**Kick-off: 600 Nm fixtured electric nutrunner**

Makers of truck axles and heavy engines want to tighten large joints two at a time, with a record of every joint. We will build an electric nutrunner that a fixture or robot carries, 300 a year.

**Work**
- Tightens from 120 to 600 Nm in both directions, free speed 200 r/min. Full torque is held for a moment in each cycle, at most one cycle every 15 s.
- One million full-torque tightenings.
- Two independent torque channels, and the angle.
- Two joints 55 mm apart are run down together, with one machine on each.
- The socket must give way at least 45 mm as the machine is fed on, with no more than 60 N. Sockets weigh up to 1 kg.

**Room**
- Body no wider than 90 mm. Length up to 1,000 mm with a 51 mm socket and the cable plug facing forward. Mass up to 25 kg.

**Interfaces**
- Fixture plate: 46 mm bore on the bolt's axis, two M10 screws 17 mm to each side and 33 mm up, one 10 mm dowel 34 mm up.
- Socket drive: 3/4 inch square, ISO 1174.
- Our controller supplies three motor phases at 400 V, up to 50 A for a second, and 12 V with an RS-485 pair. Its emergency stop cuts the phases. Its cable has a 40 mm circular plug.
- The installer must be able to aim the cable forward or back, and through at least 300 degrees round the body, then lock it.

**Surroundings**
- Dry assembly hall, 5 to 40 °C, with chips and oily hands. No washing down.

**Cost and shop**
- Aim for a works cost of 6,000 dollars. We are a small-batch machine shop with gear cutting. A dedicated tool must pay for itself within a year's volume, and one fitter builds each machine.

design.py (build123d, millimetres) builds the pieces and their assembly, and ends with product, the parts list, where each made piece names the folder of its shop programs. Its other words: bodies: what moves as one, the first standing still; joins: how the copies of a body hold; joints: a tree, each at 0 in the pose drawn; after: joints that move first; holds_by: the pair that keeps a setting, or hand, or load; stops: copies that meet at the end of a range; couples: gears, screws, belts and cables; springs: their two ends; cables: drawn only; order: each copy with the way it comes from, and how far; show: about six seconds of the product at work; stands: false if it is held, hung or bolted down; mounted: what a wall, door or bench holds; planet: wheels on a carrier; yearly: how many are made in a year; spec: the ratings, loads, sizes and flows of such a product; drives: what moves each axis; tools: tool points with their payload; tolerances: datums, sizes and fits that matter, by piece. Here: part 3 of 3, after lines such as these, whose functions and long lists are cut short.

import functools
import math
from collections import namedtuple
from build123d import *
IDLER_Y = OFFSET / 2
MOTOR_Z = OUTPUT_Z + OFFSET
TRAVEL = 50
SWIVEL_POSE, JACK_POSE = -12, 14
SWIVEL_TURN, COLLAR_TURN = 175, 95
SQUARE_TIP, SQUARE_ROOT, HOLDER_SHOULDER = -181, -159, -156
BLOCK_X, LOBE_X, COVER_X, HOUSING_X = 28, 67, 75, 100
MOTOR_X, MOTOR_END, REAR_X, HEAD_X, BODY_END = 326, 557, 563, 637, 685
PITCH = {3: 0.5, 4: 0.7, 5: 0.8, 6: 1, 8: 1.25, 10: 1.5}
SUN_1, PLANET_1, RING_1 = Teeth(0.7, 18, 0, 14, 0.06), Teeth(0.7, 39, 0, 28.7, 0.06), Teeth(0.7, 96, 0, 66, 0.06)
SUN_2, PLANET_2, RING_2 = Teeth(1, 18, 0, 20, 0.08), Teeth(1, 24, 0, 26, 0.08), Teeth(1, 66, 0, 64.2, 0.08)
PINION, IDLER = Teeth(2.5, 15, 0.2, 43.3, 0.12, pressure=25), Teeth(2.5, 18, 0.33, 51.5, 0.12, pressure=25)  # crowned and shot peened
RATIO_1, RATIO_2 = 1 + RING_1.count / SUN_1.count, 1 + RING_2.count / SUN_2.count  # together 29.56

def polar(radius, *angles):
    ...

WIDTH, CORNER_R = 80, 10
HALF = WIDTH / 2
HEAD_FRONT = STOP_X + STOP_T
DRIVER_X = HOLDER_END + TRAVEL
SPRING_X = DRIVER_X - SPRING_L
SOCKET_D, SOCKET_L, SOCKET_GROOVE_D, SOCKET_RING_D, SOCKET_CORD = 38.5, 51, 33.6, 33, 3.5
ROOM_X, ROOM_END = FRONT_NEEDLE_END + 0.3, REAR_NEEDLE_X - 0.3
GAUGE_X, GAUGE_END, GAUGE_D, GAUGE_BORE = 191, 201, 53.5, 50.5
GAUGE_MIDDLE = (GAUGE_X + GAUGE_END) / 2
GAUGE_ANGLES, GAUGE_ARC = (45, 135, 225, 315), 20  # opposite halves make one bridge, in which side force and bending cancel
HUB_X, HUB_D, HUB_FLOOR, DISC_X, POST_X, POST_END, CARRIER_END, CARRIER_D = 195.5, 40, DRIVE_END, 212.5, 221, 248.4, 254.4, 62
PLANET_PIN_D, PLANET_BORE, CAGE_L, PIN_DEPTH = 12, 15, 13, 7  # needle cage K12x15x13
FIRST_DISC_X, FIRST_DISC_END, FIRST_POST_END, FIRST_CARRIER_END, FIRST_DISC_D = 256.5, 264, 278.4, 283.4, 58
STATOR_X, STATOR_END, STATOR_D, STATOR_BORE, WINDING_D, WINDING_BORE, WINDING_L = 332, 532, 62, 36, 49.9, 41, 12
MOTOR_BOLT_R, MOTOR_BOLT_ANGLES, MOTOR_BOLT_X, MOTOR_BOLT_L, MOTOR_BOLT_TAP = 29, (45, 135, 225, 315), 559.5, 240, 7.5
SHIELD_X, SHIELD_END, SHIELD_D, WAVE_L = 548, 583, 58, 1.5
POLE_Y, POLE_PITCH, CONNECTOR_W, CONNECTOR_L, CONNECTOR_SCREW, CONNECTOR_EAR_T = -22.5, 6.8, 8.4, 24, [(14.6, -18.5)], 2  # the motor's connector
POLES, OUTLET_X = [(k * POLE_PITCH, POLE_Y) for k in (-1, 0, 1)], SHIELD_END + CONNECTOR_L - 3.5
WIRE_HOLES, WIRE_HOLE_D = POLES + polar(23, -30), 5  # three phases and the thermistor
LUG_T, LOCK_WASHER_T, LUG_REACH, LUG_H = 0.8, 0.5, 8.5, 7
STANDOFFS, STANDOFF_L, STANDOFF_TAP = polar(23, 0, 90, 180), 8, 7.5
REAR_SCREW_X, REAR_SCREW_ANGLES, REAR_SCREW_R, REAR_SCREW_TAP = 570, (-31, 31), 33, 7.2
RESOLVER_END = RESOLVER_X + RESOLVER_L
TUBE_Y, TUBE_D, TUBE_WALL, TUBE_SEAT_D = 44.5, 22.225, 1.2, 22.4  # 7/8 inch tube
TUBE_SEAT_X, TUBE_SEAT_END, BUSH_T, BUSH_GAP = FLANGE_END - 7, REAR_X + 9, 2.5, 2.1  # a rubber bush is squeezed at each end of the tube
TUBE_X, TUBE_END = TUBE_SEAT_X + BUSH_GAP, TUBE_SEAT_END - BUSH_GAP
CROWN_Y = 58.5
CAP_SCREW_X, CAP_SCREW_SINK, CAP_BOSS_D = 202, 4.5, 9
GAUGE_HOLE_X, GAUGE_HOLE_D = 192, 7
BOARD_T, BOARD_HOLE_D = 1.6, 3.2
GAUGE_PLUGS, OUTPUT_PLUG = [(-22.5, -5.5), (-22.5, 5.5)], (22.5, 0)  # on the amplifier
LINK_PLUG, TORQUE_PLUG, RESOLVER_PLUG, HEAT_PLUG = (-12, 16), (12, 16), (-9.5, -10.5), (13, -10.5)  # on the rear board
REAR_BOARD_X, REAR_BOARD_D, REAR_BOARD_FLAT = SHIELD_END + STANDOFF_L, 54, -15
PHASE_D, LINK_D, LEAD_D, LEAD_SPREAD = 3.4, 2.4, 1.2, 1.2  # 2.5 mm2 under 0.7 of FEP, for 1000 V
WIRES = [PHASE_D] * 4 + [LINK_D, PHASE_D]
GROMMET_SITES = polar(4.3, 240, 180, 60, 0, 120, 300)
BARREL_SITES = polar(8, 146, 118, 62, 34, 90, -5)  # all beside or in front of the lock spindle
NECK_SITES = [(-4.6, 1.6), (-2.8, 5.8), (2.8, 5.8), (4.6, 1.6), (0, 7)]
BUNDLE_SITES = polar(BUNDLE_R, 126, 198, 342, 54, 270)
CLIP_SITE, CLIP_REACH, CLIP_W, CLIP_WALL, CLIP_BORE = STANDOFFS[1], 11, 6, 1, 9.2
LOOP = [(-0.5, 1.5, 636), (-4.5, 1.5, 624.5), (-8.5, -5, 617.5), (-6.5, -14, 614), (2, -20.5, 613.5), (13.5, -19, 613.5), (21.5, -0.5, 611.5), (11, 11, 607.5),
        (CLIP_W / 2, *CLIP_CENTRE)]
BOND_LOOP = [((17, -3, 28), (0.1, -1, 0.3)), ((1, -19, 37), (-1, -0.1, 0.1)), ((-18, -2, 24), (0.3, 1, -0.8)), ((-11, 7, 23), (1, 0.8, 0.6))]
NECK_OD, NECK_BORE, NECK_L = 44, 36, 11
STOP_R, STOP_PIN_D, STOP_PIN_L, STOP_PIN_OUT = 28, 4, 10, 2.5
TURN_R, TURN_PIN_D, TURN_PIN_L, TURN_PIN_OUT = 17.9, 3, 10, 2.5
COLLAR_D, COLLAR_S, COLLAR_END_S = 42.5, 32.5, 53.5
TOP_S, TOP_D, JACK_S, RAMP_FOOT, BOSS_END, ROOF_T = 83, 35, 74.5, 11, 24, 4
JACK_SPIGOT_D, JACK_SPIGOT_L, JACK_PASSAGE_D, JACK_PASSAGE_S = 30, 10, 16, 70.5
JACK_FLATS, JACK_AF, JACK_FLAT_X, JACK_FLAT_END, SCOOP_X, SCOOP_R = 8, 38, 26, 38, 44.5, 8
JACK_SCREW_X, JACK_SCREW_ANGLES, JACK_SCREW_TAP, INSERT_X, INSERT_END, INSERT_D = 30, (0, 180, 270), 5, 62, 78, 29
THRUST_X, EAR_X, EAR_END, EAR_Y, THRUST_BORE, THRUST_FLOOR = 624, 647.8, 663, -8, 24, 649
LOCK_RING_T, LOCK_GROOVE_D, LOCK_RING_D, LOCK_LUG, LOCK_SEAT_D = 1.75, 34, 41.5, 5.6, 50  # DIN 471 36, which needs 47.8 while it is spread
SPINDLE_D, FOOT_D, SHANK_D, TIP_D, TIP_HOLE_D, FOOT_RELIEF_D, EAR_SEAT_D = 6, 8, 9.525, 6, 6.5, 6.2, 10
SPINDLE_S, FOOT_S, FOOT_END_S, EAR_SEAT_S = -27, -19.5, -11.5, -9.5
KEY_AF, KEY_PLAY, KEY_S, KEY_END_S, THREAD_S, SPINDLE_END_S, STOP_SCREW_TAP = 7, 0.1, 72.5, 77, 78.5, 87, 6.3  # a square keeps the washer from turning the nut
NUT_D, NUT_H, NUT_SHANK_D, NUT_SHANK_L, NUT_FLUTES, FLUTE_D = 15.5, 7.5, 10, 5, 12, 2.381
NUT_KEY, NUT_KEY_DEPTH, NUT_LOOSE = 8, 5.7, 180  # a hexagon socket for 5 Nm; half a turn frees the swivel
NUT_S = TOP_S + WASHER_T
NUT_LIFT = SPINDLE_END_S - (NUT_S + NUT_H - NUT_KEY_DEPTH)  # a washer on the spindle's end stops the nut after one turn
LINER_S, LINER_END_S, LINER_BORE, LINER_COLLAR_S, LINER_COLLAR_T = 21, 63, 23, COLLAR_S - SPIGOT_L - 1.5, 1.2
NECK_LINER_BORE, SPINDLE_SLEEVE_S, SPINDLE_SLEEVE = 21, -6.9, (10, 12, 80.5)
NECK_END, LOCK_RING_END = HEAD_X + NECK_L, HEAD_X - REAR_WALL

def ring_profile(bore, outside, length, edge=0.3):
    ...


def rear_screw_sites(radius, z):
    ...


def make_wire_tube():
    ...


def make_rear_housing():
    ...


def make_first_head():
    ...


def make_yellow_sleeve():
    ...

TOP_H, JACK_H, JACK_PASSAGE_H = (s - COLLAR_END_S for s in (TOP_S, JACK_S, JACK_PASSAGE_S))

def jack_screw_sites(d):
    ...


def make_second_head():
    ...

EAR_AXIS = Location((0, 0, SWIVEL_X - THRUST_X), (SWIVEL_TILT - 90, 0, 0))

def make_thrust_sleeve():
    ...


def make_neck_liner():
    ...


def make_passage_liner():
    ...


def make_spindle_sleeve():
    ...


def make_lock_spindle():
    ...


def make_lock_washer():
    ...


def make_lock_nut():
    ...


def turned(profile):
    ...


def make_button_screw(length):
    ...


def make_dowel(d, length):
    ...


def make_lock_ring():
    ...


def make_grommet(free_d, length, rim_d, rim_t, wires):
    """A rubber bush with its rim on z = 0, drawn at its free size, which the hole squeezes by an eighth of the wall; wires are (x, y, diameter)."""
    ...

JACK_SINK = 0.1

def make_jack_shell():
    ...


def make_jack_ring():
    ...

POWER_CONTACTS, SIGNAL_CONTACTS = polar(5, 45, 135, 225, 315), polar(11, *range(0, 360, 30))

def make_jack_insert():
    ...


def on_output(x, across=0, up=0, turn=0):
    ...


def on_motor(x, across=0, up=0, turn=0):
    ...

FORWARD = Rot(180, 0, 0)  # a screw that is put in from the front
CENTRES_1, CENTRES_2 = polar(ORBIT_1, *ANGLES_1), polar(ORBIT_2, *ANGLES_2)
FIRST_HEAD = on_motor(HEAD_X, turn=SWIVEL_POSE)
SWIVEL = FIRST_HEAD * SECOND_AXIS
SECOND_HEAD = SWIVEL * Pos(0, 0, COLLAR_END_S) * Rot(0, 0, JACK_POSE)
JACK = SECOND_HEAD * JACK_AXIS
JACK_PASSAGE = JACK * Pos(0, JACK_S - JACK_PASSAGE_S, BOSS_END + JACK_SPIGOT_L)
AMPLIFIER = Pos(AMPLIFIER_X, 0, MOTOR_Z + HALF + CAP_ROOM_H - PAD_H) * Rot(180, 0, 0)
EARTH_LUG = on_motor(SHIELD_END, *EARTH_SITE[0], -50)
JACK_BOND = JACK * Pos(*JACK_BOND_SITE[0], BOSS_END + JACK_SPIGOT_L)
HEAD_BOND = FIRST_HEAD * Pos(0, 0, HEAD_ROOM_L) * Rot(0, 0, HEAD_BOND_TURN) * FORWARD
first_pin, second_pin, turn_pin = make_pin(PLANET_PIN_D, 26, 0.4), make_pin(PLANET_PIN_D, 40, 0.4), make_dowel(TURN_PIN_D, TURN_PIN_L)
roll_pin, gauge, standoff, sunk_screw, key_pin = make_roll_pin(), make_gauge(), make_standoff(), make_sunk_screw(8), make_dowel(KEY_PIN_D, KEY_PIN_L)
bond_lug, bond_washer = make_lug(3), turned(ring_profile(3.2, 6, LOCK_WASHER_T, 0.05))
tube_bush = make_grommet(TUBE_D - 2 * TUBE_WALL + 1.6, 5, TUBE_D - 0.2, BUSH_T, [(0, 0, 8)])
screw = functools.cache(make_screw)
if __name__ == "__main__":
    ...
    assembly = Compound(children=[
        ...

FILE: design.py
        Pos(CAP_SCREW_X, 0, MOTOR_Z + CROWN_Y - CAP_SCREW_SINK) * screw(4, 20),  # Cap screw-1
        on_motor(TUBE_X, up=TUBE_Y) * make_wire_tube(),  # Wire tube-1
        *[place * tube_bush for place in (on_motor(TUBE_X, up=TUBE_Y) * FORWARD, on_motor(TUBE_END, up=TUBE_Y))],  # Tube bush
        on_motor(REAR_X) * make_rear_housing(),  # Rear housing-1
        *[on_motor(REAR_SCREW_X) * site * screw(4, 10) for site in rear_screw_sites(REAR_SCREW_R, 0)],  # Rear screw
        on_motor(THRUST_X, turn=SWIVEL_POSE) * make_thrust_sleeve(),  # Thrust sleeve-1
        on_motor(LOCK_RING_END - LOCK_RING_T - 0.05) * make_lock_ring(),  # Lock ring-1
        on_motor(THRUST_X) * make_neck_liner(),  # Neck liner-1
        FIRST_HEAD * make_first_head(),  # First head-1
        FIRST_HEAD * Pos(0, -STOP_R, -STOP_PIN_OUT) * make_dowel(STOP_PIN_D, STOP_PIN_L),  # Swivel stop pin-1
        SWIVEL * Pos(0, 0, COLLAR_S) * make_yellow_sleeve(),  # Yellow sleeve-1
        *[SWIVEL * Pos(0, TURN_R, s) * turn_pin for s in (COLLAR_S - TURN_PIN_OUT, COLLAR_END_S + TURN_PIN_OUT - TURN_PIN_L)],  # Sleeve stop pin
        SECOND_HEAD * make_second_head(),  # Second head-1
        SWIVEL * Pos(0, 0, LINER_S) * make_passage_liner(),  # Passage liner-1
        SWIVEL * make_lock_spindle(),  # Lock spindle-1
        SWIVEL * Pos(0, 0, SPINDLE_SLEEVE_S) * make_spindle_sleeve(),  # Spindle sleeve-1
        SWIVEL * Pos(0, 0, TOP_S) * make_lock_washer(),  # Lock washer-1
        SWIVEL * Pos(0, 0, NUT_S) * make_lock_nut(),  # Lock nut-1
        SWIVEL * Pos(0, 0, SPINDLE_END_S) * turned(ring_profile(3.2, 7, LOCK_WASHER_T, 0.05)),  # Nut stop washer-1
        SWIVEL * Pos(0, 0, SPINDLE_END_S + LOCK_WASHER_T) * make_button_screw(6),  # Nut stop screw-1
        *[place * bond_lug for place in (JACK_BOND, HEAD_BOND)],  # Bond lug
        *[place * Pos(0, 0, LUG_T) * bond_washer for place in (JACK_BOND, HEAD_BOND)],  # Bond washer
        *[place * Pos(0, 0, LUG_T + LOCK_WASHER_T) * screw(3, 6) for place in (JACK_BOND, HEAD_BOND)],  # Bond screw
        JACK_PASSAGE * make_grommet(JACK_PASSAGE_D + 0.8, 7, 18, 1, [(*p, d) for p, d in zip(GROMMET_SITES, WIRES)]),  # Jack grommet-1
        JACK * make_jack_shell(),  # Jack shell-1
        JACK * make_jack_ring(),  # Jack ring-1
        JACK * Pos(0, 0, INSERT_X) * make_jack_insert(),  # Jack insert-1
        *[JACK * site * sunk_screw for site in jack_screw_sites(JACK_AF - 2 * JACK_SINK)],  # Jack screw
    ])


# ---- Product

ALONG, BACK, UPWARD = (1, 0, 0), (-1, 0, 0), (0, 0, 1)
FORE, SINKING = (0, 0, -1), (0, -1, 0)  # headings in a piece's own axes


def point(place, x=0, y=0, z=0):
    return [round(v, 4) for v in (place * Pos(x, y, z)).position]


def way(place, x=0, y=0, z=1):
    return [round(v, 6) for v in ((place * Pos(x, y, z)).position - place.position).normalized()]


def copies(name, *numbers):
    return [f"{name}-{n}" for n in numbers]


def made(name, material, finish, **more):
    return {name: {"folder": name.lower().replace(" ", "_"), "material": material, "finish": finish, **more}}


def bought(name, what, finish="steel", material="bearing steel 100Cr6", **more):
    return {name: {"bought": what, "finish": finish, "material": material, **more}}


def thread(male, d, pitch, start, end):
    start, end = ([0, 0, v] if isinstance(v, (int, float)) else v for v in (start, end))
    return {"male": male, "d": d, "pitch": pitch, "from": start, "to": end}


def put(names, side, travel, **more):
    return {"put": [names] if isinstance(names, str) else names, "from": list(side), "travel": travel, **more}


def group(name, first, *steps):
    return {"group": name, "steps": [{"put": [first]}, *steps]}


def via(body, place, at, heading):
    return [body, point(place, *at), way(place, *heading)]


def fixed(x, across, up, heading=FORE):
    """A cable point in the housing, counted from the motor axis; the heading is across, up, along."""
    return via("frame", on_motor(0), (across, up, x), heading)


def from_jack(wire):
    """From a contact of the jack, through the grommet and down the liner beside the lock spindle."""
    contact = [*POWER_CONTACTS[2::-1], POWER_CONTACTS[3], SIGNAL_CONTACTS[3], POWER_CONTACTS[3]][wire]
    (across, ahead), (_, down) = BARREL_SITES[wire], GROMMET_SITES[wire]
    over_lip = (0.9 * across, ahead + 4, JACK_PASSAGE_H - 3.2 - 0.5 * down)
    return [via("jack", JACK, (*contact, INSERT_X), FORE), via("jack", JACK_PASSAGE, (*GROMMET_SITES[wire], 1), FORE), via("jack", JACK_PASSAGE, (*GROMMET_SITES[wire], -7), FORE),
            via("jack", SECOND_HEAD, over_lip, (across / 25, -1, -0.7)), via("jack", SECOND_HEAD, (*BARREL_SITES[wire], 2), FORE), via("swivel", SWIVEL, (*BARREL_SITES[wire], LINER_S - 2), FORE)]


def loop_sections(steps=10):
    """Cross sections of the harness from the neck through the clip, carried along without twist."""
    curve, across = Edge.make_spline(LOOP, tangents=[FORE, (-1, 0, 0)], scale=False), Vector(1, 0, 0)
    for k in range(steps + 1):
        heading = curve % (k / steps)
        across = (across - heading * across.dot(heading)).normalized()
        yield (section := on_motor(0) * Location(Plane(curve @ (k / steps), across, heading)))
    yield section * Pos(0, 0, CLIP_W)


def to_clip(wire):
    """On through the neck and round the loop."""
    u, v = BUNDLE_SITES[wire]
    return [*from_jack(wire), via("swivel", FIRST_HEAD, (*NECK_SITES[wire], NECK_L - 1), (-0.04 * u, -0.65, -1)), *[via("frame", section, (u, v, 0), (0, 0, 1)) for section in loop_sections()]]


def cable(d, finish, *through):
    return {"d": d, "finish": finish, "through": list(through)}


def gauge_lead(side, plug):
    (foot,) = polar(GAUGE_D / 2 + 0.9, 90 - side * (90 - GAUGE_ANGLES[0]))
    (bend,) = polar(GAUGE_D / 2 + 1.6, 90 - side * 16)
    return cable(
        LEAD_D, "white plastic",
        fixed(GAUGE_MIDDLE - 2, *foot, (-side * foot[1], side * foot[0], 0)), fixed(GAUGE_MIDDLE - 2.5, *bend, (-side * bend[1], side * bend[0], 0)),
        fixed(GAUGE_HOLE_X, side * LEAD_SPREAD, HALF - 5, (0, 1, 0)), fixed(GAUGE_HOLE_X, side * LEAD_SPREAD, HALF + 1, (0, 1, 0)),
        fixed(GAUGE_HOLE_X + 4.5, side * 4.8, HALF + 6.5, (side * 0.8, 0, 1)), fixed(CAP_SCREW_X + 2, side * 7.5, HALF + 6, (0, 0, 1)),
        via("frame", AMPLIFIER, (plug[0] - 2.5, plug[1], BOARD_T + 1.5), ALONG))


def bridge_link(side):
    """Joins a gauge to the one opposite, round the underside of the neck."""
    angles = [90 - side * (90 - GAUGE_ANGLES[0] + 45 * k) for k in range(5)]
    sites = [polar(GAUGE_D / 2 + (1.5 if 0 < k < 4 else 0.8), angle)[0] for k, angle in enumerate(angles)]
    return cable(0.8, "white plastic", *[fixed(GAUGE_MIDDLE + 1 + side, u, v, (side * v, -side * u, 0)) for u, v in sites])


PLUG_TOP = REAR_BOARD_X + BOARD_T + 4.2
# 42CrMo4 is bought tempered to 30 HRC, and the A356 castings are heat treated to T6 before they are milled
ALLOY, CASED, ALUMINIUM, CAST = "alloy steel 42CrMo4", "case-hardening steel 16MnCr5", "aluminium 6061-T6", "aluminium A356"
BLACK_STEEL, GLOSS_BLACK, EARTH_COLOUR = "blackened steel", "#0c0c0d paint", "#7fb02c plastic"
SECOND_WAY, JACK_WAY, NUT_TURN = way(SWIVEL), way(JACK), round(360 * NUT_LIFT / PITCH[SPINDLE_D])
SCREWS = {"Cover screw": "M8x40", "Apex screw": "M6x35", "Tie screw": "M8x110", "Nose screw": "M8x35", "Case bolt": "M8x100", "Sleeve screw": "M5x12",
          "Rear screw": "M4x10", "Cap screw": "M4x20", "Earth screw": "M4x8", "Connector screw": "M3x8", "Board screw": "M3x6",
          "Resolver screw": "M4x8", "Bond screw": "M3x6"}  # class 12.9, with thread locker
DOWELS = {"Dowel": "8x20", "Case dowel": "4x10", "Sleeve dowel": "6x14", "Carrier dowel": "6x14", "Swivel stop pin": "4x10", "Sleeve stop pin": "3x10", "Key pin": "3x6"}
CONNECTOR_NAME = "keyed motor connector, 3 poles, 45 A 630 V, socket with screw ear and angled latching plug"
MOTOR_NAME = "frameless brushless servo motor 62 x 200, 400 V, 28 Nm and 43 A peak, 6000 r/min, with winding thermistor"
RESOLVER_NAME, JACK_NAME = "frameless resolver size 15, one speed", "circular connector 40 mm, 4 x 50 A 630 V and 12 signal contacts, with coupling ring"

product = {
    "name": "Offset nutrunner spindle 600 Nm",
    "yearly": 300,
    "pieces": {
        # Housing, cover and block meet metal on metal, with a film of anaerobic flange sealant.
        **made("Offset housing", ALLOY, BLACK_STEEL), **made("Offset cover", ALLOY, BLACK_STEEL), **made("Thrust plate", "spring steel", "steel"),
        **made("Front block", ALLOY, BLACK_STEEL), **made("Type plate", "aluminium 5052-H32", "aluminium"), **made("Nose", ALLOY, BLACK_STEEL),
        **made("Output gear", CASED, "steel"), **made("Idler", CASED, "steel"), **made("Drive gear", CASED, "steel"),
        **made("Holder", ALLOY, "steel"),  # hardened through: the square sees 560 MPa of shear at 600 Nm, and yields at 800
        **made("Coupler", CASED, "steel"), **made("Driver", CASED, "steel"), **made("Holder spring", "spring steel", "steel"),
        **made("Sensor sleeve", ALLOY, "steel"), **made("Ring gear", CASED, "steel"), **made("Second carrier", ALLOY, "steel"), **made("Carrier plate", ALLOY, "steel"),
        **made("First carrier", CASED, "steel"), **made("First carrier plate", ALLOY, "steel"),
        **made("Second sun", CASED, "steel"), **made("First planet", CASED, "steel"), **made("Second planet", CASED, "steel"),
        **made("Stage spacer", "spring steel", "steel"), **made("Front gear case", ALLOY, BLACK_STEEL), **made("Rear gear case", ALLOY, BLACK_STEEL),
        **made("Rotor shaft", CASED, "steel"),
        **made("Motor flange", ALUMINIUM, GLOSS_BLACK), **made("Motor tube", ALUMINIUM, GLOSS_BLACK), **made("Winding sleeve", "phenolic laminate", "#8a5a2b plastic"),
        **made("Rear shield", ALUMINIUM, GLOSS_BLACK), **made("Forward cap", ALUMINIUM, "#15171c paint"),
        **made("Wire tube", "stainless steel 304", "chrome"),  # mirror-polished, not plated
        **made("Amplifier board", "FR4", "green plastic"), **made("Rear board", "FR4", "green plastic"),
        **made("Rear housing", CAST, GLOSS_BLACK), **made("First head", CAST, GLOSS_BLACK), **made("Second head", CAST, GLOSS_BLACK),
        **made("Yellow sleeve", ALUMINIUM, "#f5b400 paint"),

        **made("Thrust sleeve", "steel C45", BLACK_STEEL, threads=[thread(False, FOOT_D, PITCH[FOOT_D], point(EAR_AXIS, z=EAR_SEAT_S), point(EAR_AXIS, z=-20))]),
        **made("Lock spindle", ALLOY, BLACK_STEEL,  # drawn onto its shoulder with 12 Nm and strong thread locker
               threads=[thread(True, FOOT_D, PITCH[FOOT_D], FOOT_END_S, FOOT_S), thread(True, SPINDLE_D, PITCH[SPINDLE_D], THREAD_S, SPINDLE_END_S)]),
        **made("Lock washer", "steel C45", BLACK_STEEL),
        **made("Lock nut", "stainless steel 303", "stainless steel", threads=[thread(False, SPINDLE_D, PITCH[SPINDLE_D], -NUT_SHANK_L, NUT_H - NUT_KEY_DEPTH)]),
        **made("Neck liner", "PTFE", "white plastic"), **made("Passage liner", "PTFE", "white plastic"), **made("Spindle sleeve", "PTFE", "white plastic"),
        **{name: {"bought": f"ISO4762 {size}", "finish": BLACK_STEEL} for name, size in SCREWS.items()},
        **{name: {"bought": f"hardened dowel pin ISO 8734 {size} m6", "finish": "steel", "material": "bearing steel 100Cr6"} for name, size in DOWELS.items()},
        "Guide pin": {"bought": "ISO2338 8x90"},
        "Jack screw": {"bought": "ISO10642 M3x8", "finish": BLACK_STEEL},
        "Nut stop screw": {"bought": "ISO7380 M3x6"}, "Nut stop washer": {"bought": "ISO7089 M3"},  # with strong thread locker
        **bought("Motor bolt", "motor through-bolt M3x240 with socket head, class 12.9", BLACK_STEEL, ALLOY, threads=[thread(True, 3, 0.5, 18 - MOTOR_BOLT_L, -MOTOR_BOLT_L)]),
        "Socket ring": {"bought": "ORING 33x3.5"},
        "Front bearing inner": {"bought": "BEARING 6202"}, "Front bearing outer": {"bought": "BEARING 6202"},
        "Rear bearing inner": {"bought": "BEARING 6002"}, "Rear bearing outer": {"bought": "BEARING 6002"},
        # At 600 Nm a pinion's cup carries 18 kN of its static 67, and an idler's 31 of 105.
        **bought("Gear needle bearing", "full-complement drawn cup needle bearing F-3020 30x37x20", grams=46),
        **bought("Output end bearing", "full-complement drawn cup needle bearing MF-3020 30x37x20, closed end", grams=52),
        **bought("Idler bearing", "full-complement drawn cup needle bearing F-3526 35x42x26", grams=72),
        **bought("Idler end bearing", "full-complement drawn cup needle bearing MF-3526 35x42x26, closed end", grams=80),
        **bought("Nose bush", "oil-filled sintered bronze bush 28x35x30", "brass", "sintered bronze"),
        **bought("Needle cage", "needle roller cage K12x15x13", grams=4), **bought("Planet washer", "hardened thrust washer DIN 988 12x18x0.5"),
        **bought("First planet pin", "hardened bearing pin 12x26"), **bought("Second planet pin", "hardened bearing pin 12x40"),
        **bought("Carrier washer", "hardened thrust washer DIN 988 48x60x1"), **bought("Stop washer", "hardened support washer DIN 988 28x40x1.5"),
        **bought("Output seal", "shaft seal G30x37x4", "black rubber", "rubber NBR", grams=3), **bought("Nose seal", "shaft seal G28x35x4", "black rubber", "rubber NBR", grams=3),
        **bought("Roll pin", "spring pin ISO 8752 4x12", BLACK_STEEL, "spring steel"),
        **bought("Bearing circlip", "circlip DIN 472 35x1.5", BLACK_STEEL, "spring steel", flexible=True),
        **bought("Lock ring", "circlip DIN 471 36x1.75", BLACK_STEEL, "spring steel", flexible=True),
        **bought("Wave spring", "wave spring for 32 mm bearing, free 3 mm, 90 N at 1.5 mm", "steel", "spring steel", flexible=True),
        **bought("Grease nipple", "funnel grease nipple DIN 3405 M6", BLACK_STEEL, "free-cutting steel 11SMnPb30", threads=[thread(True, 6, 1, 0, -5.5)]),
        **bought("Vent filter", "sintered bronze filter disc 12x2, 40 um", "brass", "sintered bronze"),
        **bought("Socket", "impact socket 3/4 inch, 22 mm", "#262626 paint", ALLOY),  # phosphated
        **bought("Socket pin", "retaining pin for 3/4 inch impact socket", BLACK_STEEL, ALLOY),
        **bought("Stator", MOTOR_NAME, "copper", "mild steel S235", grams=2700), **bought("Magnet rotor", MOTOR_NAME, "stainless steel", "stainless steel 304", grams=950),
        **bought("Resolver stator", RESOLVER_NAME, "copper", "mild steel S235", grams=55), **bought("Resolver rotor", RESOLVER_NAME, "steel", "mild steel S235", grams=25),
        **bought("Resolver washer", "large washer ISO 7093 M4", "zinc steel", "mild steel S235"),
        **bought("Strain gauge bridge", "foil strain gauge, torsion half bridge, 1000 ohm", "#c98a2b plastic", "PET", grams=0.2),
        **bought("Standoff", "hexagon standoff M3x8, male and female", "brass", "brass C360", threads=[thread(True, 3, 0.5, 0, -6), thread(False, 3, 0.5, STANDOFF_L, STANDOFF_L - 5.5)]),
        **bought("Earth lug", "ring terminal M4 for 2.5 mm2, angled", "zinc steel", "copper"),
        **bought("Earth washer", "wave spring washer DIN 137 B M4", "zinc steel", "spring steel"),
        **bought("Bond lug", "earth ring terminal M3 for 2.5 mm2, angled", "zinc steel", "copper"),
        **bought("Bond washer", "serrated lock washer DIN 6798 A M3", "zinc steel", "spring steel"),
        **bought("Motor socket", CONNECTOR_NAME, "black plastic", "PBT-GF30 V0", grams=6), **bought("Motor plug", CONNECTOR_NAME, "black plastic", "PBT-GF30 V0", grams=6),
        **bought("Lead grommet", "rubber plug grommet for a 7 mm hole, two leads", "black rubber", "rubber NBR"),
        **bought("Jack grommet", "rubber sealing insert for a 16 mm hole, six wires", "black rubber", "rubber NBR"),
        **bought("Tube bush", "rubber end bush for 7/8 inch tube", "black rubber", "rubber NBR"), **bought("Harness clip", "cable clamp, P-clip 9.5 mm for M3", "black plastic", "PA6 V0"),
        # The jack's shell and ring are anodised black, and the ring turns on the shell to draw the plug in
        **bought("Jack shell", JACK_NAME, "#1a1a1b paint", ALUMINIUM, grams=55),
        **bought("Jack ring", JACK_NAME, "#1a1a1b paint", ALUMINIUM, grams=40, inside="aluminium"),
        **bought("Jack insert", JACK_NAME, "#c9a27a plastic", "PBT-GF30 V0", grams=35),
    },
    # The needle cages roll at half their planets' speed, and the ring gear and both carriers float in their teeth
    "bodies": {
        "frame": ["Offset housing-1"],
        "output": ["Output gear-1", "Driver-1", "Coupler-1", "Guide pin-1", *copies("Roll pin", 1, 2)],
        "holder": ["Holder-1", "Holder spring-1", "Vent filter-1", "Socket-1", "Socket pin-1", "Socket ring-1"],
        "idler": ["Idler-1"],
        "second carrier": ["Drive gear-1", "Second carrier-1", "Carrier plate-1", *copies("Carrier dowel", 1, 2, 3, 4), *copies("Second planet pin", 1, 2, 3, 4),
                           *copies("Needle cage", *range(1, 9)), *copies("Planet washer", *range(1, 9))],
        **{f"second planet {k}": [f"Second planet-{k}"] for k in (1, 2, 3, 4)},
        "first carrier": ["First carrier-1", "First carrier plate-1", "Second sun-1", *copies("Carrier dowel", 5, 6, 7), *copies("First planet pin", 1, 2, 3),
                          *copies("Needle cage", 9, 10, 11), *copies("Planet washer", *range(9, 15))],
        **{f"first planet {k}": [f"First planet-{k}"] for k in (1, 2, 3)},
        "rotor": ["Rotor shaft-1", "Magnet rotor-1", "Front bearing inner-1", "Rear bearing inner-1", "Resolver rotor-1", "Resolver washer-1", "Resolver screw-1"],
        "swivel": ["First head-1", "Swivel stop pin-1", "Thrust sleeve-1", "Lock ring-1", "Lock spindle-1", "Lock washer-1", "Nut stop washer-1", "Nut stop screw-1",
                   "Neck liner-1", "Passage liner-1", "Spindle sleeve-1", "Bond lug-2", "Bond washer-2", "Bond screw-2"],
        "lock nut": ["Lock nut-1"],
        "collar": ["Yellow sleeve-1", *copies("Sleeve stop pin", 1, 2)],
        "jack": ["Second head-1", "Jack grommet-1", "Jack shell-1", "Jack ring-1", "Jack insert-1", *copies("Jack screw", 1, 2, 3), "Bond lug-1", "Bond washer-1", "Bond screw-1"],
    },
    "joins": [
        *[[name, host, "press"] for host, names in {
            "Offset housing-1": ["Gear needle bearing-1", "Idler bearing-1", "Output end bearing-1", *copies("Dowel", 1, 2), *copies("Sleeve dowel", 1, 2, 3, 4),
                                 "Case dowel-1", "Lead grommet-1"],
            "Offset cover-1": [*copies("Gear needle bearing", 2, 3), "Idler end bearing-1", *copies("Dowel", 3, 4)],
            "Front block-1": ["Output seal-1", *copies("Dowel", 5, 6)],
            "Nose-1": ["Nose bush-1", "Nose seal-1"],
            "Driver-1": ["Guide pin-1"], "Coupler-1": copies("Roll pin", 1, 2),
            "Second carrier-1": [*copies("Second planet pin", 1, 2, 3, 4), *copies("Carrier dowel", 1, 2, 3, 4)],
            "Carrier plate-1": copies("Carrier dowel", 1, 2, 3, 4),
            "First carrier-1": [*copies("First planet pin", 1, 2, 3), *copies("Carrier dowel", 5, 6, 7)], "First carrier plate-1": copies("Carrier dowel", 5, 6, 7),
            "Front gear case-1": ["Case dowel-2"], "Rear gear case-1": ["Case dowel-3"],
            "Motor flange-1": ["Front bearing outer-1", "Key pin-1"], "Rear shield-1": ["Key pin-2"], "Rotor shaft-1": ["Front bearing inner-1", "Rear bearing inner-1"],
            "Motor tube-1": ["Stator-1"],  # shrunk in at 150 C, on a jig that sets depth and notches; at 100 C it still holds 280 Nm
            "Wire tube-1": copies("Tube bush", 1, 2), "Second head-1": ["Jack grommet-1"],
            "Thrust sleeve-1": ["Neck liner-1"], "First head-1": ["Swivel stop pin-1"], "Yellow sleeve-1": copies("Sleeve stop pin", 1, 2),
        }.items() for name in names],
        ["Type plate-1", "Front block-1", "glue"], ["Magnet rotor-1", "Rotor shaft-1", "glue"],
        ["Resolver stator-1", "Rear shield-1", "glue"], *[[name, "Stator-1", "glue"] for name in copies("Winding sleeve", 1, 2)],
        *[[name, "Sensor sleeve-1", "glue"] for name in copies("Strain gauge bridge", 1, 2, 3, 4)],
        ["Bearing circlip-1", "Motor flange-1", "snap"], ["Lock ring-1", "Thrust sleeve-1", "snap"],
    ],
    "joints": [
        {"name": "output", "type": "hinge", "on": "frame", "moves": "output", "at": point(on_output(HOUSING_X)), "axis": ALONG},
        {"name": "holder", "type": "slide", "on": "output", "moves": "holder", "at": point(on_output(HEAD_FRONT)), "axis": ALONG, "range": [0, TRAVEL]},
        {"name": "idler", "type": "hinge", "on": "frame", "moves": "idler", "at": point(on_output(HOUSING_X, up=IDLER_Y)), "axis": ALONG},
        {"name": "second carrier", "type": "hinge", "on": "frame", "moves": "second carrier", "at": point(on_motor(ROOM_END)), "axis": ALONG},
        *[{"name": f"second planet {k}", "type": "hinge", "on": "second carrier", "moves": f"second planet {k}", "at": point(on_motor(POST_X + CAGE_L, *p)), "axis": ALONG}
          for k, p in enumerate(CENTRES_2, 1)],
        {"name": "first carrier", "type": "hinge", "on": "frame", "moves": "first carrier", "at": point(on_motor(FIRST_DISC_X)), "axis": ALONG},
        *[{"name": f"first planet {k}", "type": "hinge", "on": "first carrier", "moves": f"first planet {k}", "at": point(on_motor(FIRST_DISC_END + CAGE_L / 2, *p)), "axis": ALONG}
          for k, p in enumerate(CENTRES_1, 1)],
        {"name": "rotor", "type": "hinge", "on": "frame", "moves": "rotor", "at": point(on_motor(STATOR_X)), "axis": ALONG},
        # 5 Nm on the lock nut pull the spindle with 4.2 kN, which clamps all three swivel joints; the weakest then holds 17 Nm.
        {"name": "lock nut", "type": "screw", "on": "swivel", "moves": "lock nut", "at": point(SWIVEL, z=NUT_S), "axis": SECOND_WAY, "pitch": PITCH[SPINDLE_D],
         "range": [0, NUT_TURN]},
        {"name": "swivel", "type": "hinge", "on": "frame", "moves": "swivel", "at": point(on_motor(HEAD_X)), "axis": ALONG, "after": {"lock nut": NUT_LOOSE},
         "range": [-SWIVEL_TURN - SWIVEL_POSE, SWIVEL_TURN - SWIVEL_POSE], "holds_by": ["Thrust sleeve-1", "Rear housing-1"]},
        {"name": "collar", "type": "hinge", "on": "swivel", "moves": "collar", "at": point(SWIVEL, z=COLLAR_S), "axis": SECOND_WAY, "after": {"lock nut": NUT_LOOSE},
         "range": [-COLLAR_TURN, COLLAR_TURN], "holds_by": ["Yellow sleeve-1", "First head-1"]},
        {"name": "jack", "type": "hinge", "on": "collar", "moves": "jack", "at": point(SWIVEL, z=COLLAR_END_S), "axis": SECOND_WAY, "after": {"lock nut": NUT_LOOSE},
         "range": [-COLLAR_TURN - JACK_POSE, COLLAR_TURN - JACK_POSE], "holds_by": ["Second head-1", "Yellow sleeve-1"]},
    ],
    "stops": [
        {"joint": "holder", "at": 0, "between": ["Holder-1", "Stop washer-1"]}, {"joint": "holder", "at": TRAVEL, "between": ["Holder-1", "Driver-1"]},
        {"joint": "lock nut", "at": NUT_TURN, "between": ["Lock nut-1", "Nut stop washer-1"]},
        *[{"joint": "swivel", "at": side * SWIVEL_TURN - SWIVEL_POSE, "between": ["Swivel stop pin-1", "Rear housing-1"]} for side in (-1, 1)],
        *[{"joint": "collar", "at": side * COLLAR_TURN, "between": ["Sleeve stop pin-1", "First head-1"]} for side in (-1, 1)],
        *[{"joint": "jack", "at": side * COLLAR_TURN - JACK_POSE, "between": ["Second head-1", "Sleeve stop pin-2"]} for side in (-1, 1)],
    ],
    "couples": [
        {"follows": "idler", "drive": "output", "ratio": -PINION.count / IDLER.count, "between": ["Idler-1", "Output gear-1"]},
        {"follows": "second carrier", "drive": "idler", "ratio": -IDLER.count / PINION.count, "between": ["Drive gear-1", "Idler-1"]},
        *[{"follows": f"second planet {k}", "drive": "second carrier", "ratio": -RING_2.count / PLANET_2.count, "planet": True,
           "between": [f"Second planet-{k}", "Ring gear-1"]} for k in (1, 2, 3, 4)],
        {"follows": "first carrier", "drive": "second carrier", "ratio": RATIO_2, "planet": True, "between": ["Second sun-1", "Second planet-1"]},
        *[{"follows": f"first planet {k}", "drive": "first carrier", "ratio": -RING_1.count / PLANET_1.count, "planet": True,
           "between": [f"First planet-{k}", "Rear gear case-1"]} for k in (1, 2, 3)],
        {"follows": "rotor", "drive": "first carrier", "ratio": RATIO_1, "planet": True, "between": ["Rotor shaft-1", "First planet-1"]},
    ],
    "springs": [{"copy": "Holder spring-1", "from": ["output", point(on_output(DRIVER_X))], "to": ["holder", point(on_output(SPRING_X))]}],
    # 28 Nm at the motor x 29.56 x 0.87 gives 720 Nm, and 660 with the magnets at 95 C; 200 r/min is 1200 degrees a second. The motor brakes electrically.
    # The rating is a nutrunner's: the highest tightening torque, held for a moment in each cycle, at which the controller shuts off.
    # The offset gears then see 2070 MPa on the flank (static limit 2400) and 750 to 780 at the root: about a million such loads on each tooth,
    # of which a tightening loads one or two.
    "drives": [{"joint": "output", "by": ["Stator-1", "Magnet rotor-1"], "rated": 600, "peak": 720, "speed": 1200, "brake": False}],
    "tools": [{"on": "Socket-1", "at": point(on_output(SQUARE_ROOT - SOCKET_L)), "payload_kg": 1}],
    # Supply rails, all from the outside controller through the jack; its emergency stop cuts the motor's phases there, and must then
    # join the motor's leads through 10 ohm each, for which the controller still needs a contactor and resistors:
    #   motor phases U, V, W: 400 V, 43 A for a second; 50 A contacts, three 2.5 mm2 wires to the motor's connector and on to the stator
    #   protective earth: 2.5 mm2 wires to lugs on the rear shield, the first head and the second head, whose screws also bond the jack's shell
    #   12 V, 0.1 A with the RS-485 pair: link cable to the latching J1 of the rear board, whose fused regulator gives 5 V, 0.06 A
    # Resolver: fed and read by the rear board, J3. Winding thermistor: rear board, J4.
    # Torque bridges 1 and 2: 5 V, 5 mA each, J2 and J3 of the amplifier; its J1 goes through the wire tube to J2 of the rear board,
    #   which takes the zero before each tightening and checks the gain with a shunt.
    # The rooms of the boards and the swivel are shut against fingers and chips, and are not sealed against water.
    "cables": [
        *[cable(PHASE_D, "black plastic", *to_clip(k), fixed(OUTLET_X + behind, across, 2, SINKING), fixed(OUTLET_X, u, v + CONNECTOR_W / 2, SINKING))
          for k, (behind, across, (u, v)) in enumerate(((3, -13, POLES[1]), (2, -16.5, POLES[0]), (-1, -11, POLES[2])))],
        *[cable(PHASE_D, "black plastic", fixed(SHIELD_END, u, v), fixed(STATOR_END + WINDING_L, u, v + 0.4)) for u, v in POLES],
        cable(PHASE_D, EARTH_COLOUR, *to_clip(3), fixed(OUTLET_X + 6, -10, 2.5, (0, -1, 0.4)), fixed(OUTLET_X + 4, -14, -12, (-0.3, -1, -0.8)),
              via("frame", EARTH_LUG, (LUG_REACH, 0, LUG_H), FORE)),
        cable(PHASE_D, EARTH_COLOUR, *from_jack(5), *[via("swivel", FIRST_HEAD, *site) for site in BOND_LOOP], via("swivel", HEAD_BOND, (LUG_REACH, 0, LUG_H), FORE)),
        cable(PHASE_D, EARTH_COLOUR, from_jack(5)[0], via("jack", JACK_BOND, (LUG_REACH, 0, LUG_H), FORE)),
        cable(LINK_D, "grey plastic", *to_clip(4), fixed(PLUG_TOP, *LINK_PLUG)),
        cable(LINK_D, "grey plastic", via("frame", AMPLIFIER, (OUTPUT_PLUG[0] + 2.5, 0, BOARD_T + 1.5), ALONG), fixed(TUBE_SEAT_X, 0, TUBE_Y, (0, 0, 1)),
              fixed(TUBE_SEAT_END, 0, TUBE_Y, (0, 0, 1)), fixed(PLUG_TOP, 2, 36, (0, -0.3, 1)), fixed(PLUG_TOP + 9, 6.5, 24, (0.5, -1, 0)), fixed(PLUG_TOP, *TORQUE_PLUG)),
        cable(1.6, "red plastic", fixed(RESOLVER_END, -1, -16.6, (0, 0, 1)), fixed(REAR_BOARD_X, -1, -16.6, (0, 0, 1)), fixed(PLUG_TOP - 1, -1, -16.6, (0, 0, 1)),
              fixed(PLUG_TOP + 4, -5.2, -13.6, (-1, 0.7, 0)), fixed(PLUG_TOP, *RESOLVER_PLUG)),
        cable(LEAD_D, "blue plastic", fixed(STATOR_END + WINDING_L, *WIRE_HOLES[3], (0, 0, 1)), fixed(SHIELD_END, *WIRE_HOLES[3], (0, -0.2, 1)),
              fixed(REAR_BOARD_X, 18, -16.5, (0, -0.2, 1)), fixed(PLUG_TOP, 18, -17, (0, 0, 1)), fixed(PLUG_TOP + 4.5, 15.5, -14, (-0.7, 1, 0)), fixed(PLUG_TOP, *HEAT_PLUG)),
        gauge_lead(1, GAUGE_PLUGS[0]), gauge_lead(-1, GAUGE_PLUGS[1]), bridge_link(1), bridge_link(-1),
    ],
    "order": [
        {"put": ["Offset housing-1"]},
        put(["Gear needle bearing-1", "Idler bearing-1", "Output end bearing-1"], BACK, 85), put("Thrust plate-1", BACK, 55),
        put("Output gear-1", BACK, 75), put("Idler-1", BACK, 140), put("Drive gear-1", BACK, 170), put("Thrust plate-2", BACK, 55), put(copies("Dowel", 1, 2), BACK, 20),
        group("cover", "Offset cover-1", put([*copies("Gear needle bearing", 2, 3), "Idler end bearing-1"], ALONG, 35), put(copies("Dowel", 3, 4), BACK, 20)),
        put("@cover", BACK, 60), put(copies("Cover screw", 1, 2), BACK, 50), put(copies("Apex screw", 1, 2), BACK, 50), put("Grease nipple-1", UPWARD, 10),
        put(copies("Sleeve dowel", 1, 2, 3, 4), ALONG, 40),
        group("transducer", "Sensor sleeve-1", *[put(f"Strain gauge bridge-{k}", way(on_motor(0, turn=a), 1, 0, 0), 12) for k, a in enumerate(GAUGE_ANGLES, 1)]),
        put("@transducer", ALONG, 35), put(copies("Sleeve screw", 1, 2, 3, 4), ALONG, 40), put("Ring gear-1", ALONG, 10),
        group("second stage", "Second carrier-1", put(copies("Second planet pin", 1, 2, 3, 4), ALONG, 40), put(copies("Planet washer", 1, 2, 3, 4), ALONG, 40),
              put(copies("Needle cage", 1, 2, 3, 4), ALONG, 40), put(copies("Needle cage", 5, 6, 7, 8), ALONG, 25), put(copies("Second planet", 1, 2, 3, 4), ALONG, 40),
              put(copies("Planet washer", 5, 6, 7, 8), ALONG, 10), put("Carrier plate-1", ALONG, 10), put(copies("Carrier dowel", 1, 2, 3, 4), ALONG, 20)),
        put("@second stage", ALONG, 70), put("Case dowel-1", ALONG, 10), put("Front gear case-1", ALONG, 55), put("Case dowel-2", ALONG, 10),
        put("Stage spacer-1", ALONG, 10), put("Rear gear case-1", ALONG, 20), put("Case dowel-3", ALONG, 10), put("Second sun-1", ALONG, 70),
        group("first stage", "First carrier-1", put(copies("First planet pin", 1, 2, 3), ALONG, 25), put(copies("Planet washer", 9, 10, 11), ALONG, 22),
              put(copies("Needle cage", 9, 10, 11), ALONG, 22), put(copies("First planet", 1, 2, 3), ALONG, 22), put(copies("Planet washer", 12, 13, 14), ALONG, 8),
              put("First carrier plate-1", ALONG, 8), put(copies("Carrier dowel", 5, 6, 7), ALONG, 18)),
        put("@first stage", ALONG, 35),
        group("stator", "Motor tube-1", put("Stator-1", ALONG, 245), put("Winding sleeve-1", BACK, 20), put("Winding sleeve-2", ALONG, 30)),
        group("rotor", "Rotor shaft-1", put("Magnet rotor-1", ALONG, 255), put(["Rear bearing outer-1", "Rear bearing inner-1"], ALONG, 40)),
        group("shield", "Rear shield-1", put("Key pin-2", UPWARD, 8), put("Wave spring-1", BACK, 15)),
        # The rotor goes in last, in a 0.3 guide sleeve that is then drawn out of the air gap; a tube backs the front bearing's inner ring.
        group("motor", "Motor flange-1", put(["Front bearing outer-1", "Front bearing inner-1"], ALONG, 45), put("Bearing circlip-1", ALONG, 35),
              put("Carrier washer-1", BACK, 8), put("Key pin-1", UPWARD, 8), put("@stator", ALONG, 20), put("@rotor", ALONG, 300), put("@shield", ALONG, 40),
              put(copies("Motor bolt", 1, 2, 3, 4), ALONG, 270), put("Resolver rotor-1", ALONG, 22), put("Resolver washer-1", ALONG, 8), put("Resolver screw-1", ALONG, 15),
              put("Resolver stator-1", ALONG, 25)),
        put("@motor", ALONG, 28), put(copies("Case bolt", 1, 2, 3, 4), ALONG, 105),
        group("block", "Front block-1", put("Output seal-1", ALONG, 8)),
        put("@block", BACK, 35), put(copies("Tie screw", 1, 2), ALONG, 115), put("Type plate-1", (0, 0, -1), 35), put(copies("Dowel", 5, 6), BACK, 15),
        group("coupling", "Driver-1", put("Guide pin-1", BACK, 20), put("Coupler-1", BACK, 100), put("Roll pin-1", (0, -1, 0), 15), put("Roll pin-2", (0, 1, 0), 15)),
        put("@coupling", BACK, 55), put("Holder spring-1", BACK, 80),
        group("holder", "Holder-1", put("Vent filter-1", ALONG, 110)), put("@holder", BACK, 110), put("Stop washer-1", BACK, 140),
        group("nose", "Nose-1", put("Nose bush-1", BACK, 40), put("Nose seal-1", BACK, 10)),
        put("@nose", BACK, 215), put(copies("Nose screw", 1, 2), BACK, 50),
        group("cap", "Forward cap-1", put("Amplifier board-1", (0, 0, -1), 12), put(copies("Board screw", 4, 5), (0, 0, -1), 18)),
        put("Lead grommet-1", UPWARD, 10), put("@cap", UPWARD, 15), put("Cap screw-1", UPWARD, 28),
        group("tube", "Wire tube-1", put("Tube bush-1", BACK, 10), put("Tube bush-2", ALONG, 10)), put("@tube", ALONG, 305),
        put("Earth lug-1", ALONG, 10), put("Earth washer-1", ALONG, 10), put("Earth screw-1", ALONG, 15),
        put(["Motor socket-1", "Motor plug-1"], ALONG, 10), put("Connector screw-1", ALONG, 25),
        put(copies("Standoff", 1, 2, 3), ALONG, 12), put("Rear board-1", ALONG, 20), put(copies("Board screw", 1, 3), ALONG, 10), put("Standoff-4", ALONG, 12),
        put("Harness clip-1", ALONG, 10), put("Board screw-2", ALONG, 15),
        # The jack comes with its harness, which is threaded through collar, head and neck while these lie apart, and gets its plugs afterwards.
        group("jack", "Second head-1", put("Jack grommet-1", JACK_WAY, 12), put("Bond lug-1", JACK_WAY, 8), put("Bond washer-1", JACK_WAY, 10), put("Bond screw-1", JACK_WAY, 15),
              put(["Jack shell-1", "Jack ring-1", "Jack insert-1"], JACK_WAY, 22),
              *[put(f"Jack screw-{k}", way(JACK * site), 12) for k, site in enumerate(jack_screw_sites(JACK_AF), 1)]),
        group("collar", "Yellow sleeve-1", put("Sleeve stop pin-1", way(SWIVEL, z=-1), 10), put("Sleeve stop pin-2", SECOND_WAY, 10)),
        group("head", "First head-1", put("Swivel stop pin-1", BACK, 10), put("Bond lug-2", BACK, 45), put("Bond washer-2", BACK, 45), put("Bond screw-2", BACK, 50)),
        group("rear end", "Rear housing-1", put("Thrust sleeve-1", ALONG, 30), put("Lock ring-1", BACK, 70), put("Neck liner-1", BACK, 90), put("@head", ALONG, 32),
              put("Lock spindle-1", SECOND_WAY, 70), put("Spindle sleeve-1", SECOND_WAY, 100), put("Passage liner-1", SECOND_WAY, 70), put("@collar", SECOND_WAY, 62),
              put("@jack", SECOND_WAY, 38), put("Lock washer-1", SECOND_WAY, 22), put("Lock nut-1", SECOND_WAY, 18),
              put("Nut stop washer-1", SECOND_WAY, 8), put("Nut stop screw-1", SECOND_WAY, 14)),
        put("@rear end", ALONG, 55), *[put(f"Rear screw-{k}", way(on_motor(0) * site), 22) for k, site in enumerate(rear_screw_sites(REAR_SCREW_R, 0), 1)],
        put("Socket-1", BACK, 26), put("Socket pin-1", (0, 0, -1), 40), put("Socket ring-1", BACK, 45),
    ],
    "show": [
        {"move": {"holder": 42, "output": 60}, "seconds": 1}, {"move": {"holder": 8, "output": 1500}, "seconds": 2, "steady": True},
        {"move": {"holder": 7, "output": 1590}, "seconds": 1}, {"move": {"holder": 0, "lock nut": NUT_LOOSE}, "seconds": 0.5},
        {"move": {"swivel": 60, "collar": 80, "jack": 60}, "seconds": 1.2}, {"move": {"lock nut": 0}, "seconds": 0.4},
    ],
    # Each pair's holes are finished bare, before gauges, pins and bearings go in; it is then match-marked, parted and washed, and is replaced only as a pair.
    "tolerances": {"together": [["Offset housing", "Sensor sleeve"], ["Second carrier", "Carrier plate"], ["First carrier", "First carrier plate"]]},
    "stands": False,
    "mounted": ["Nose-1"],
    "spec": {"grams": 21300, "size": [BODY_END - SQUARE_ROOT + SOCKET_L + 5, WIDTH, None], "volts": 400,
             "loads": [{"joint": "output", "newton_metres": 600}], "mates": [["Nose-1", "M10"]]},
}
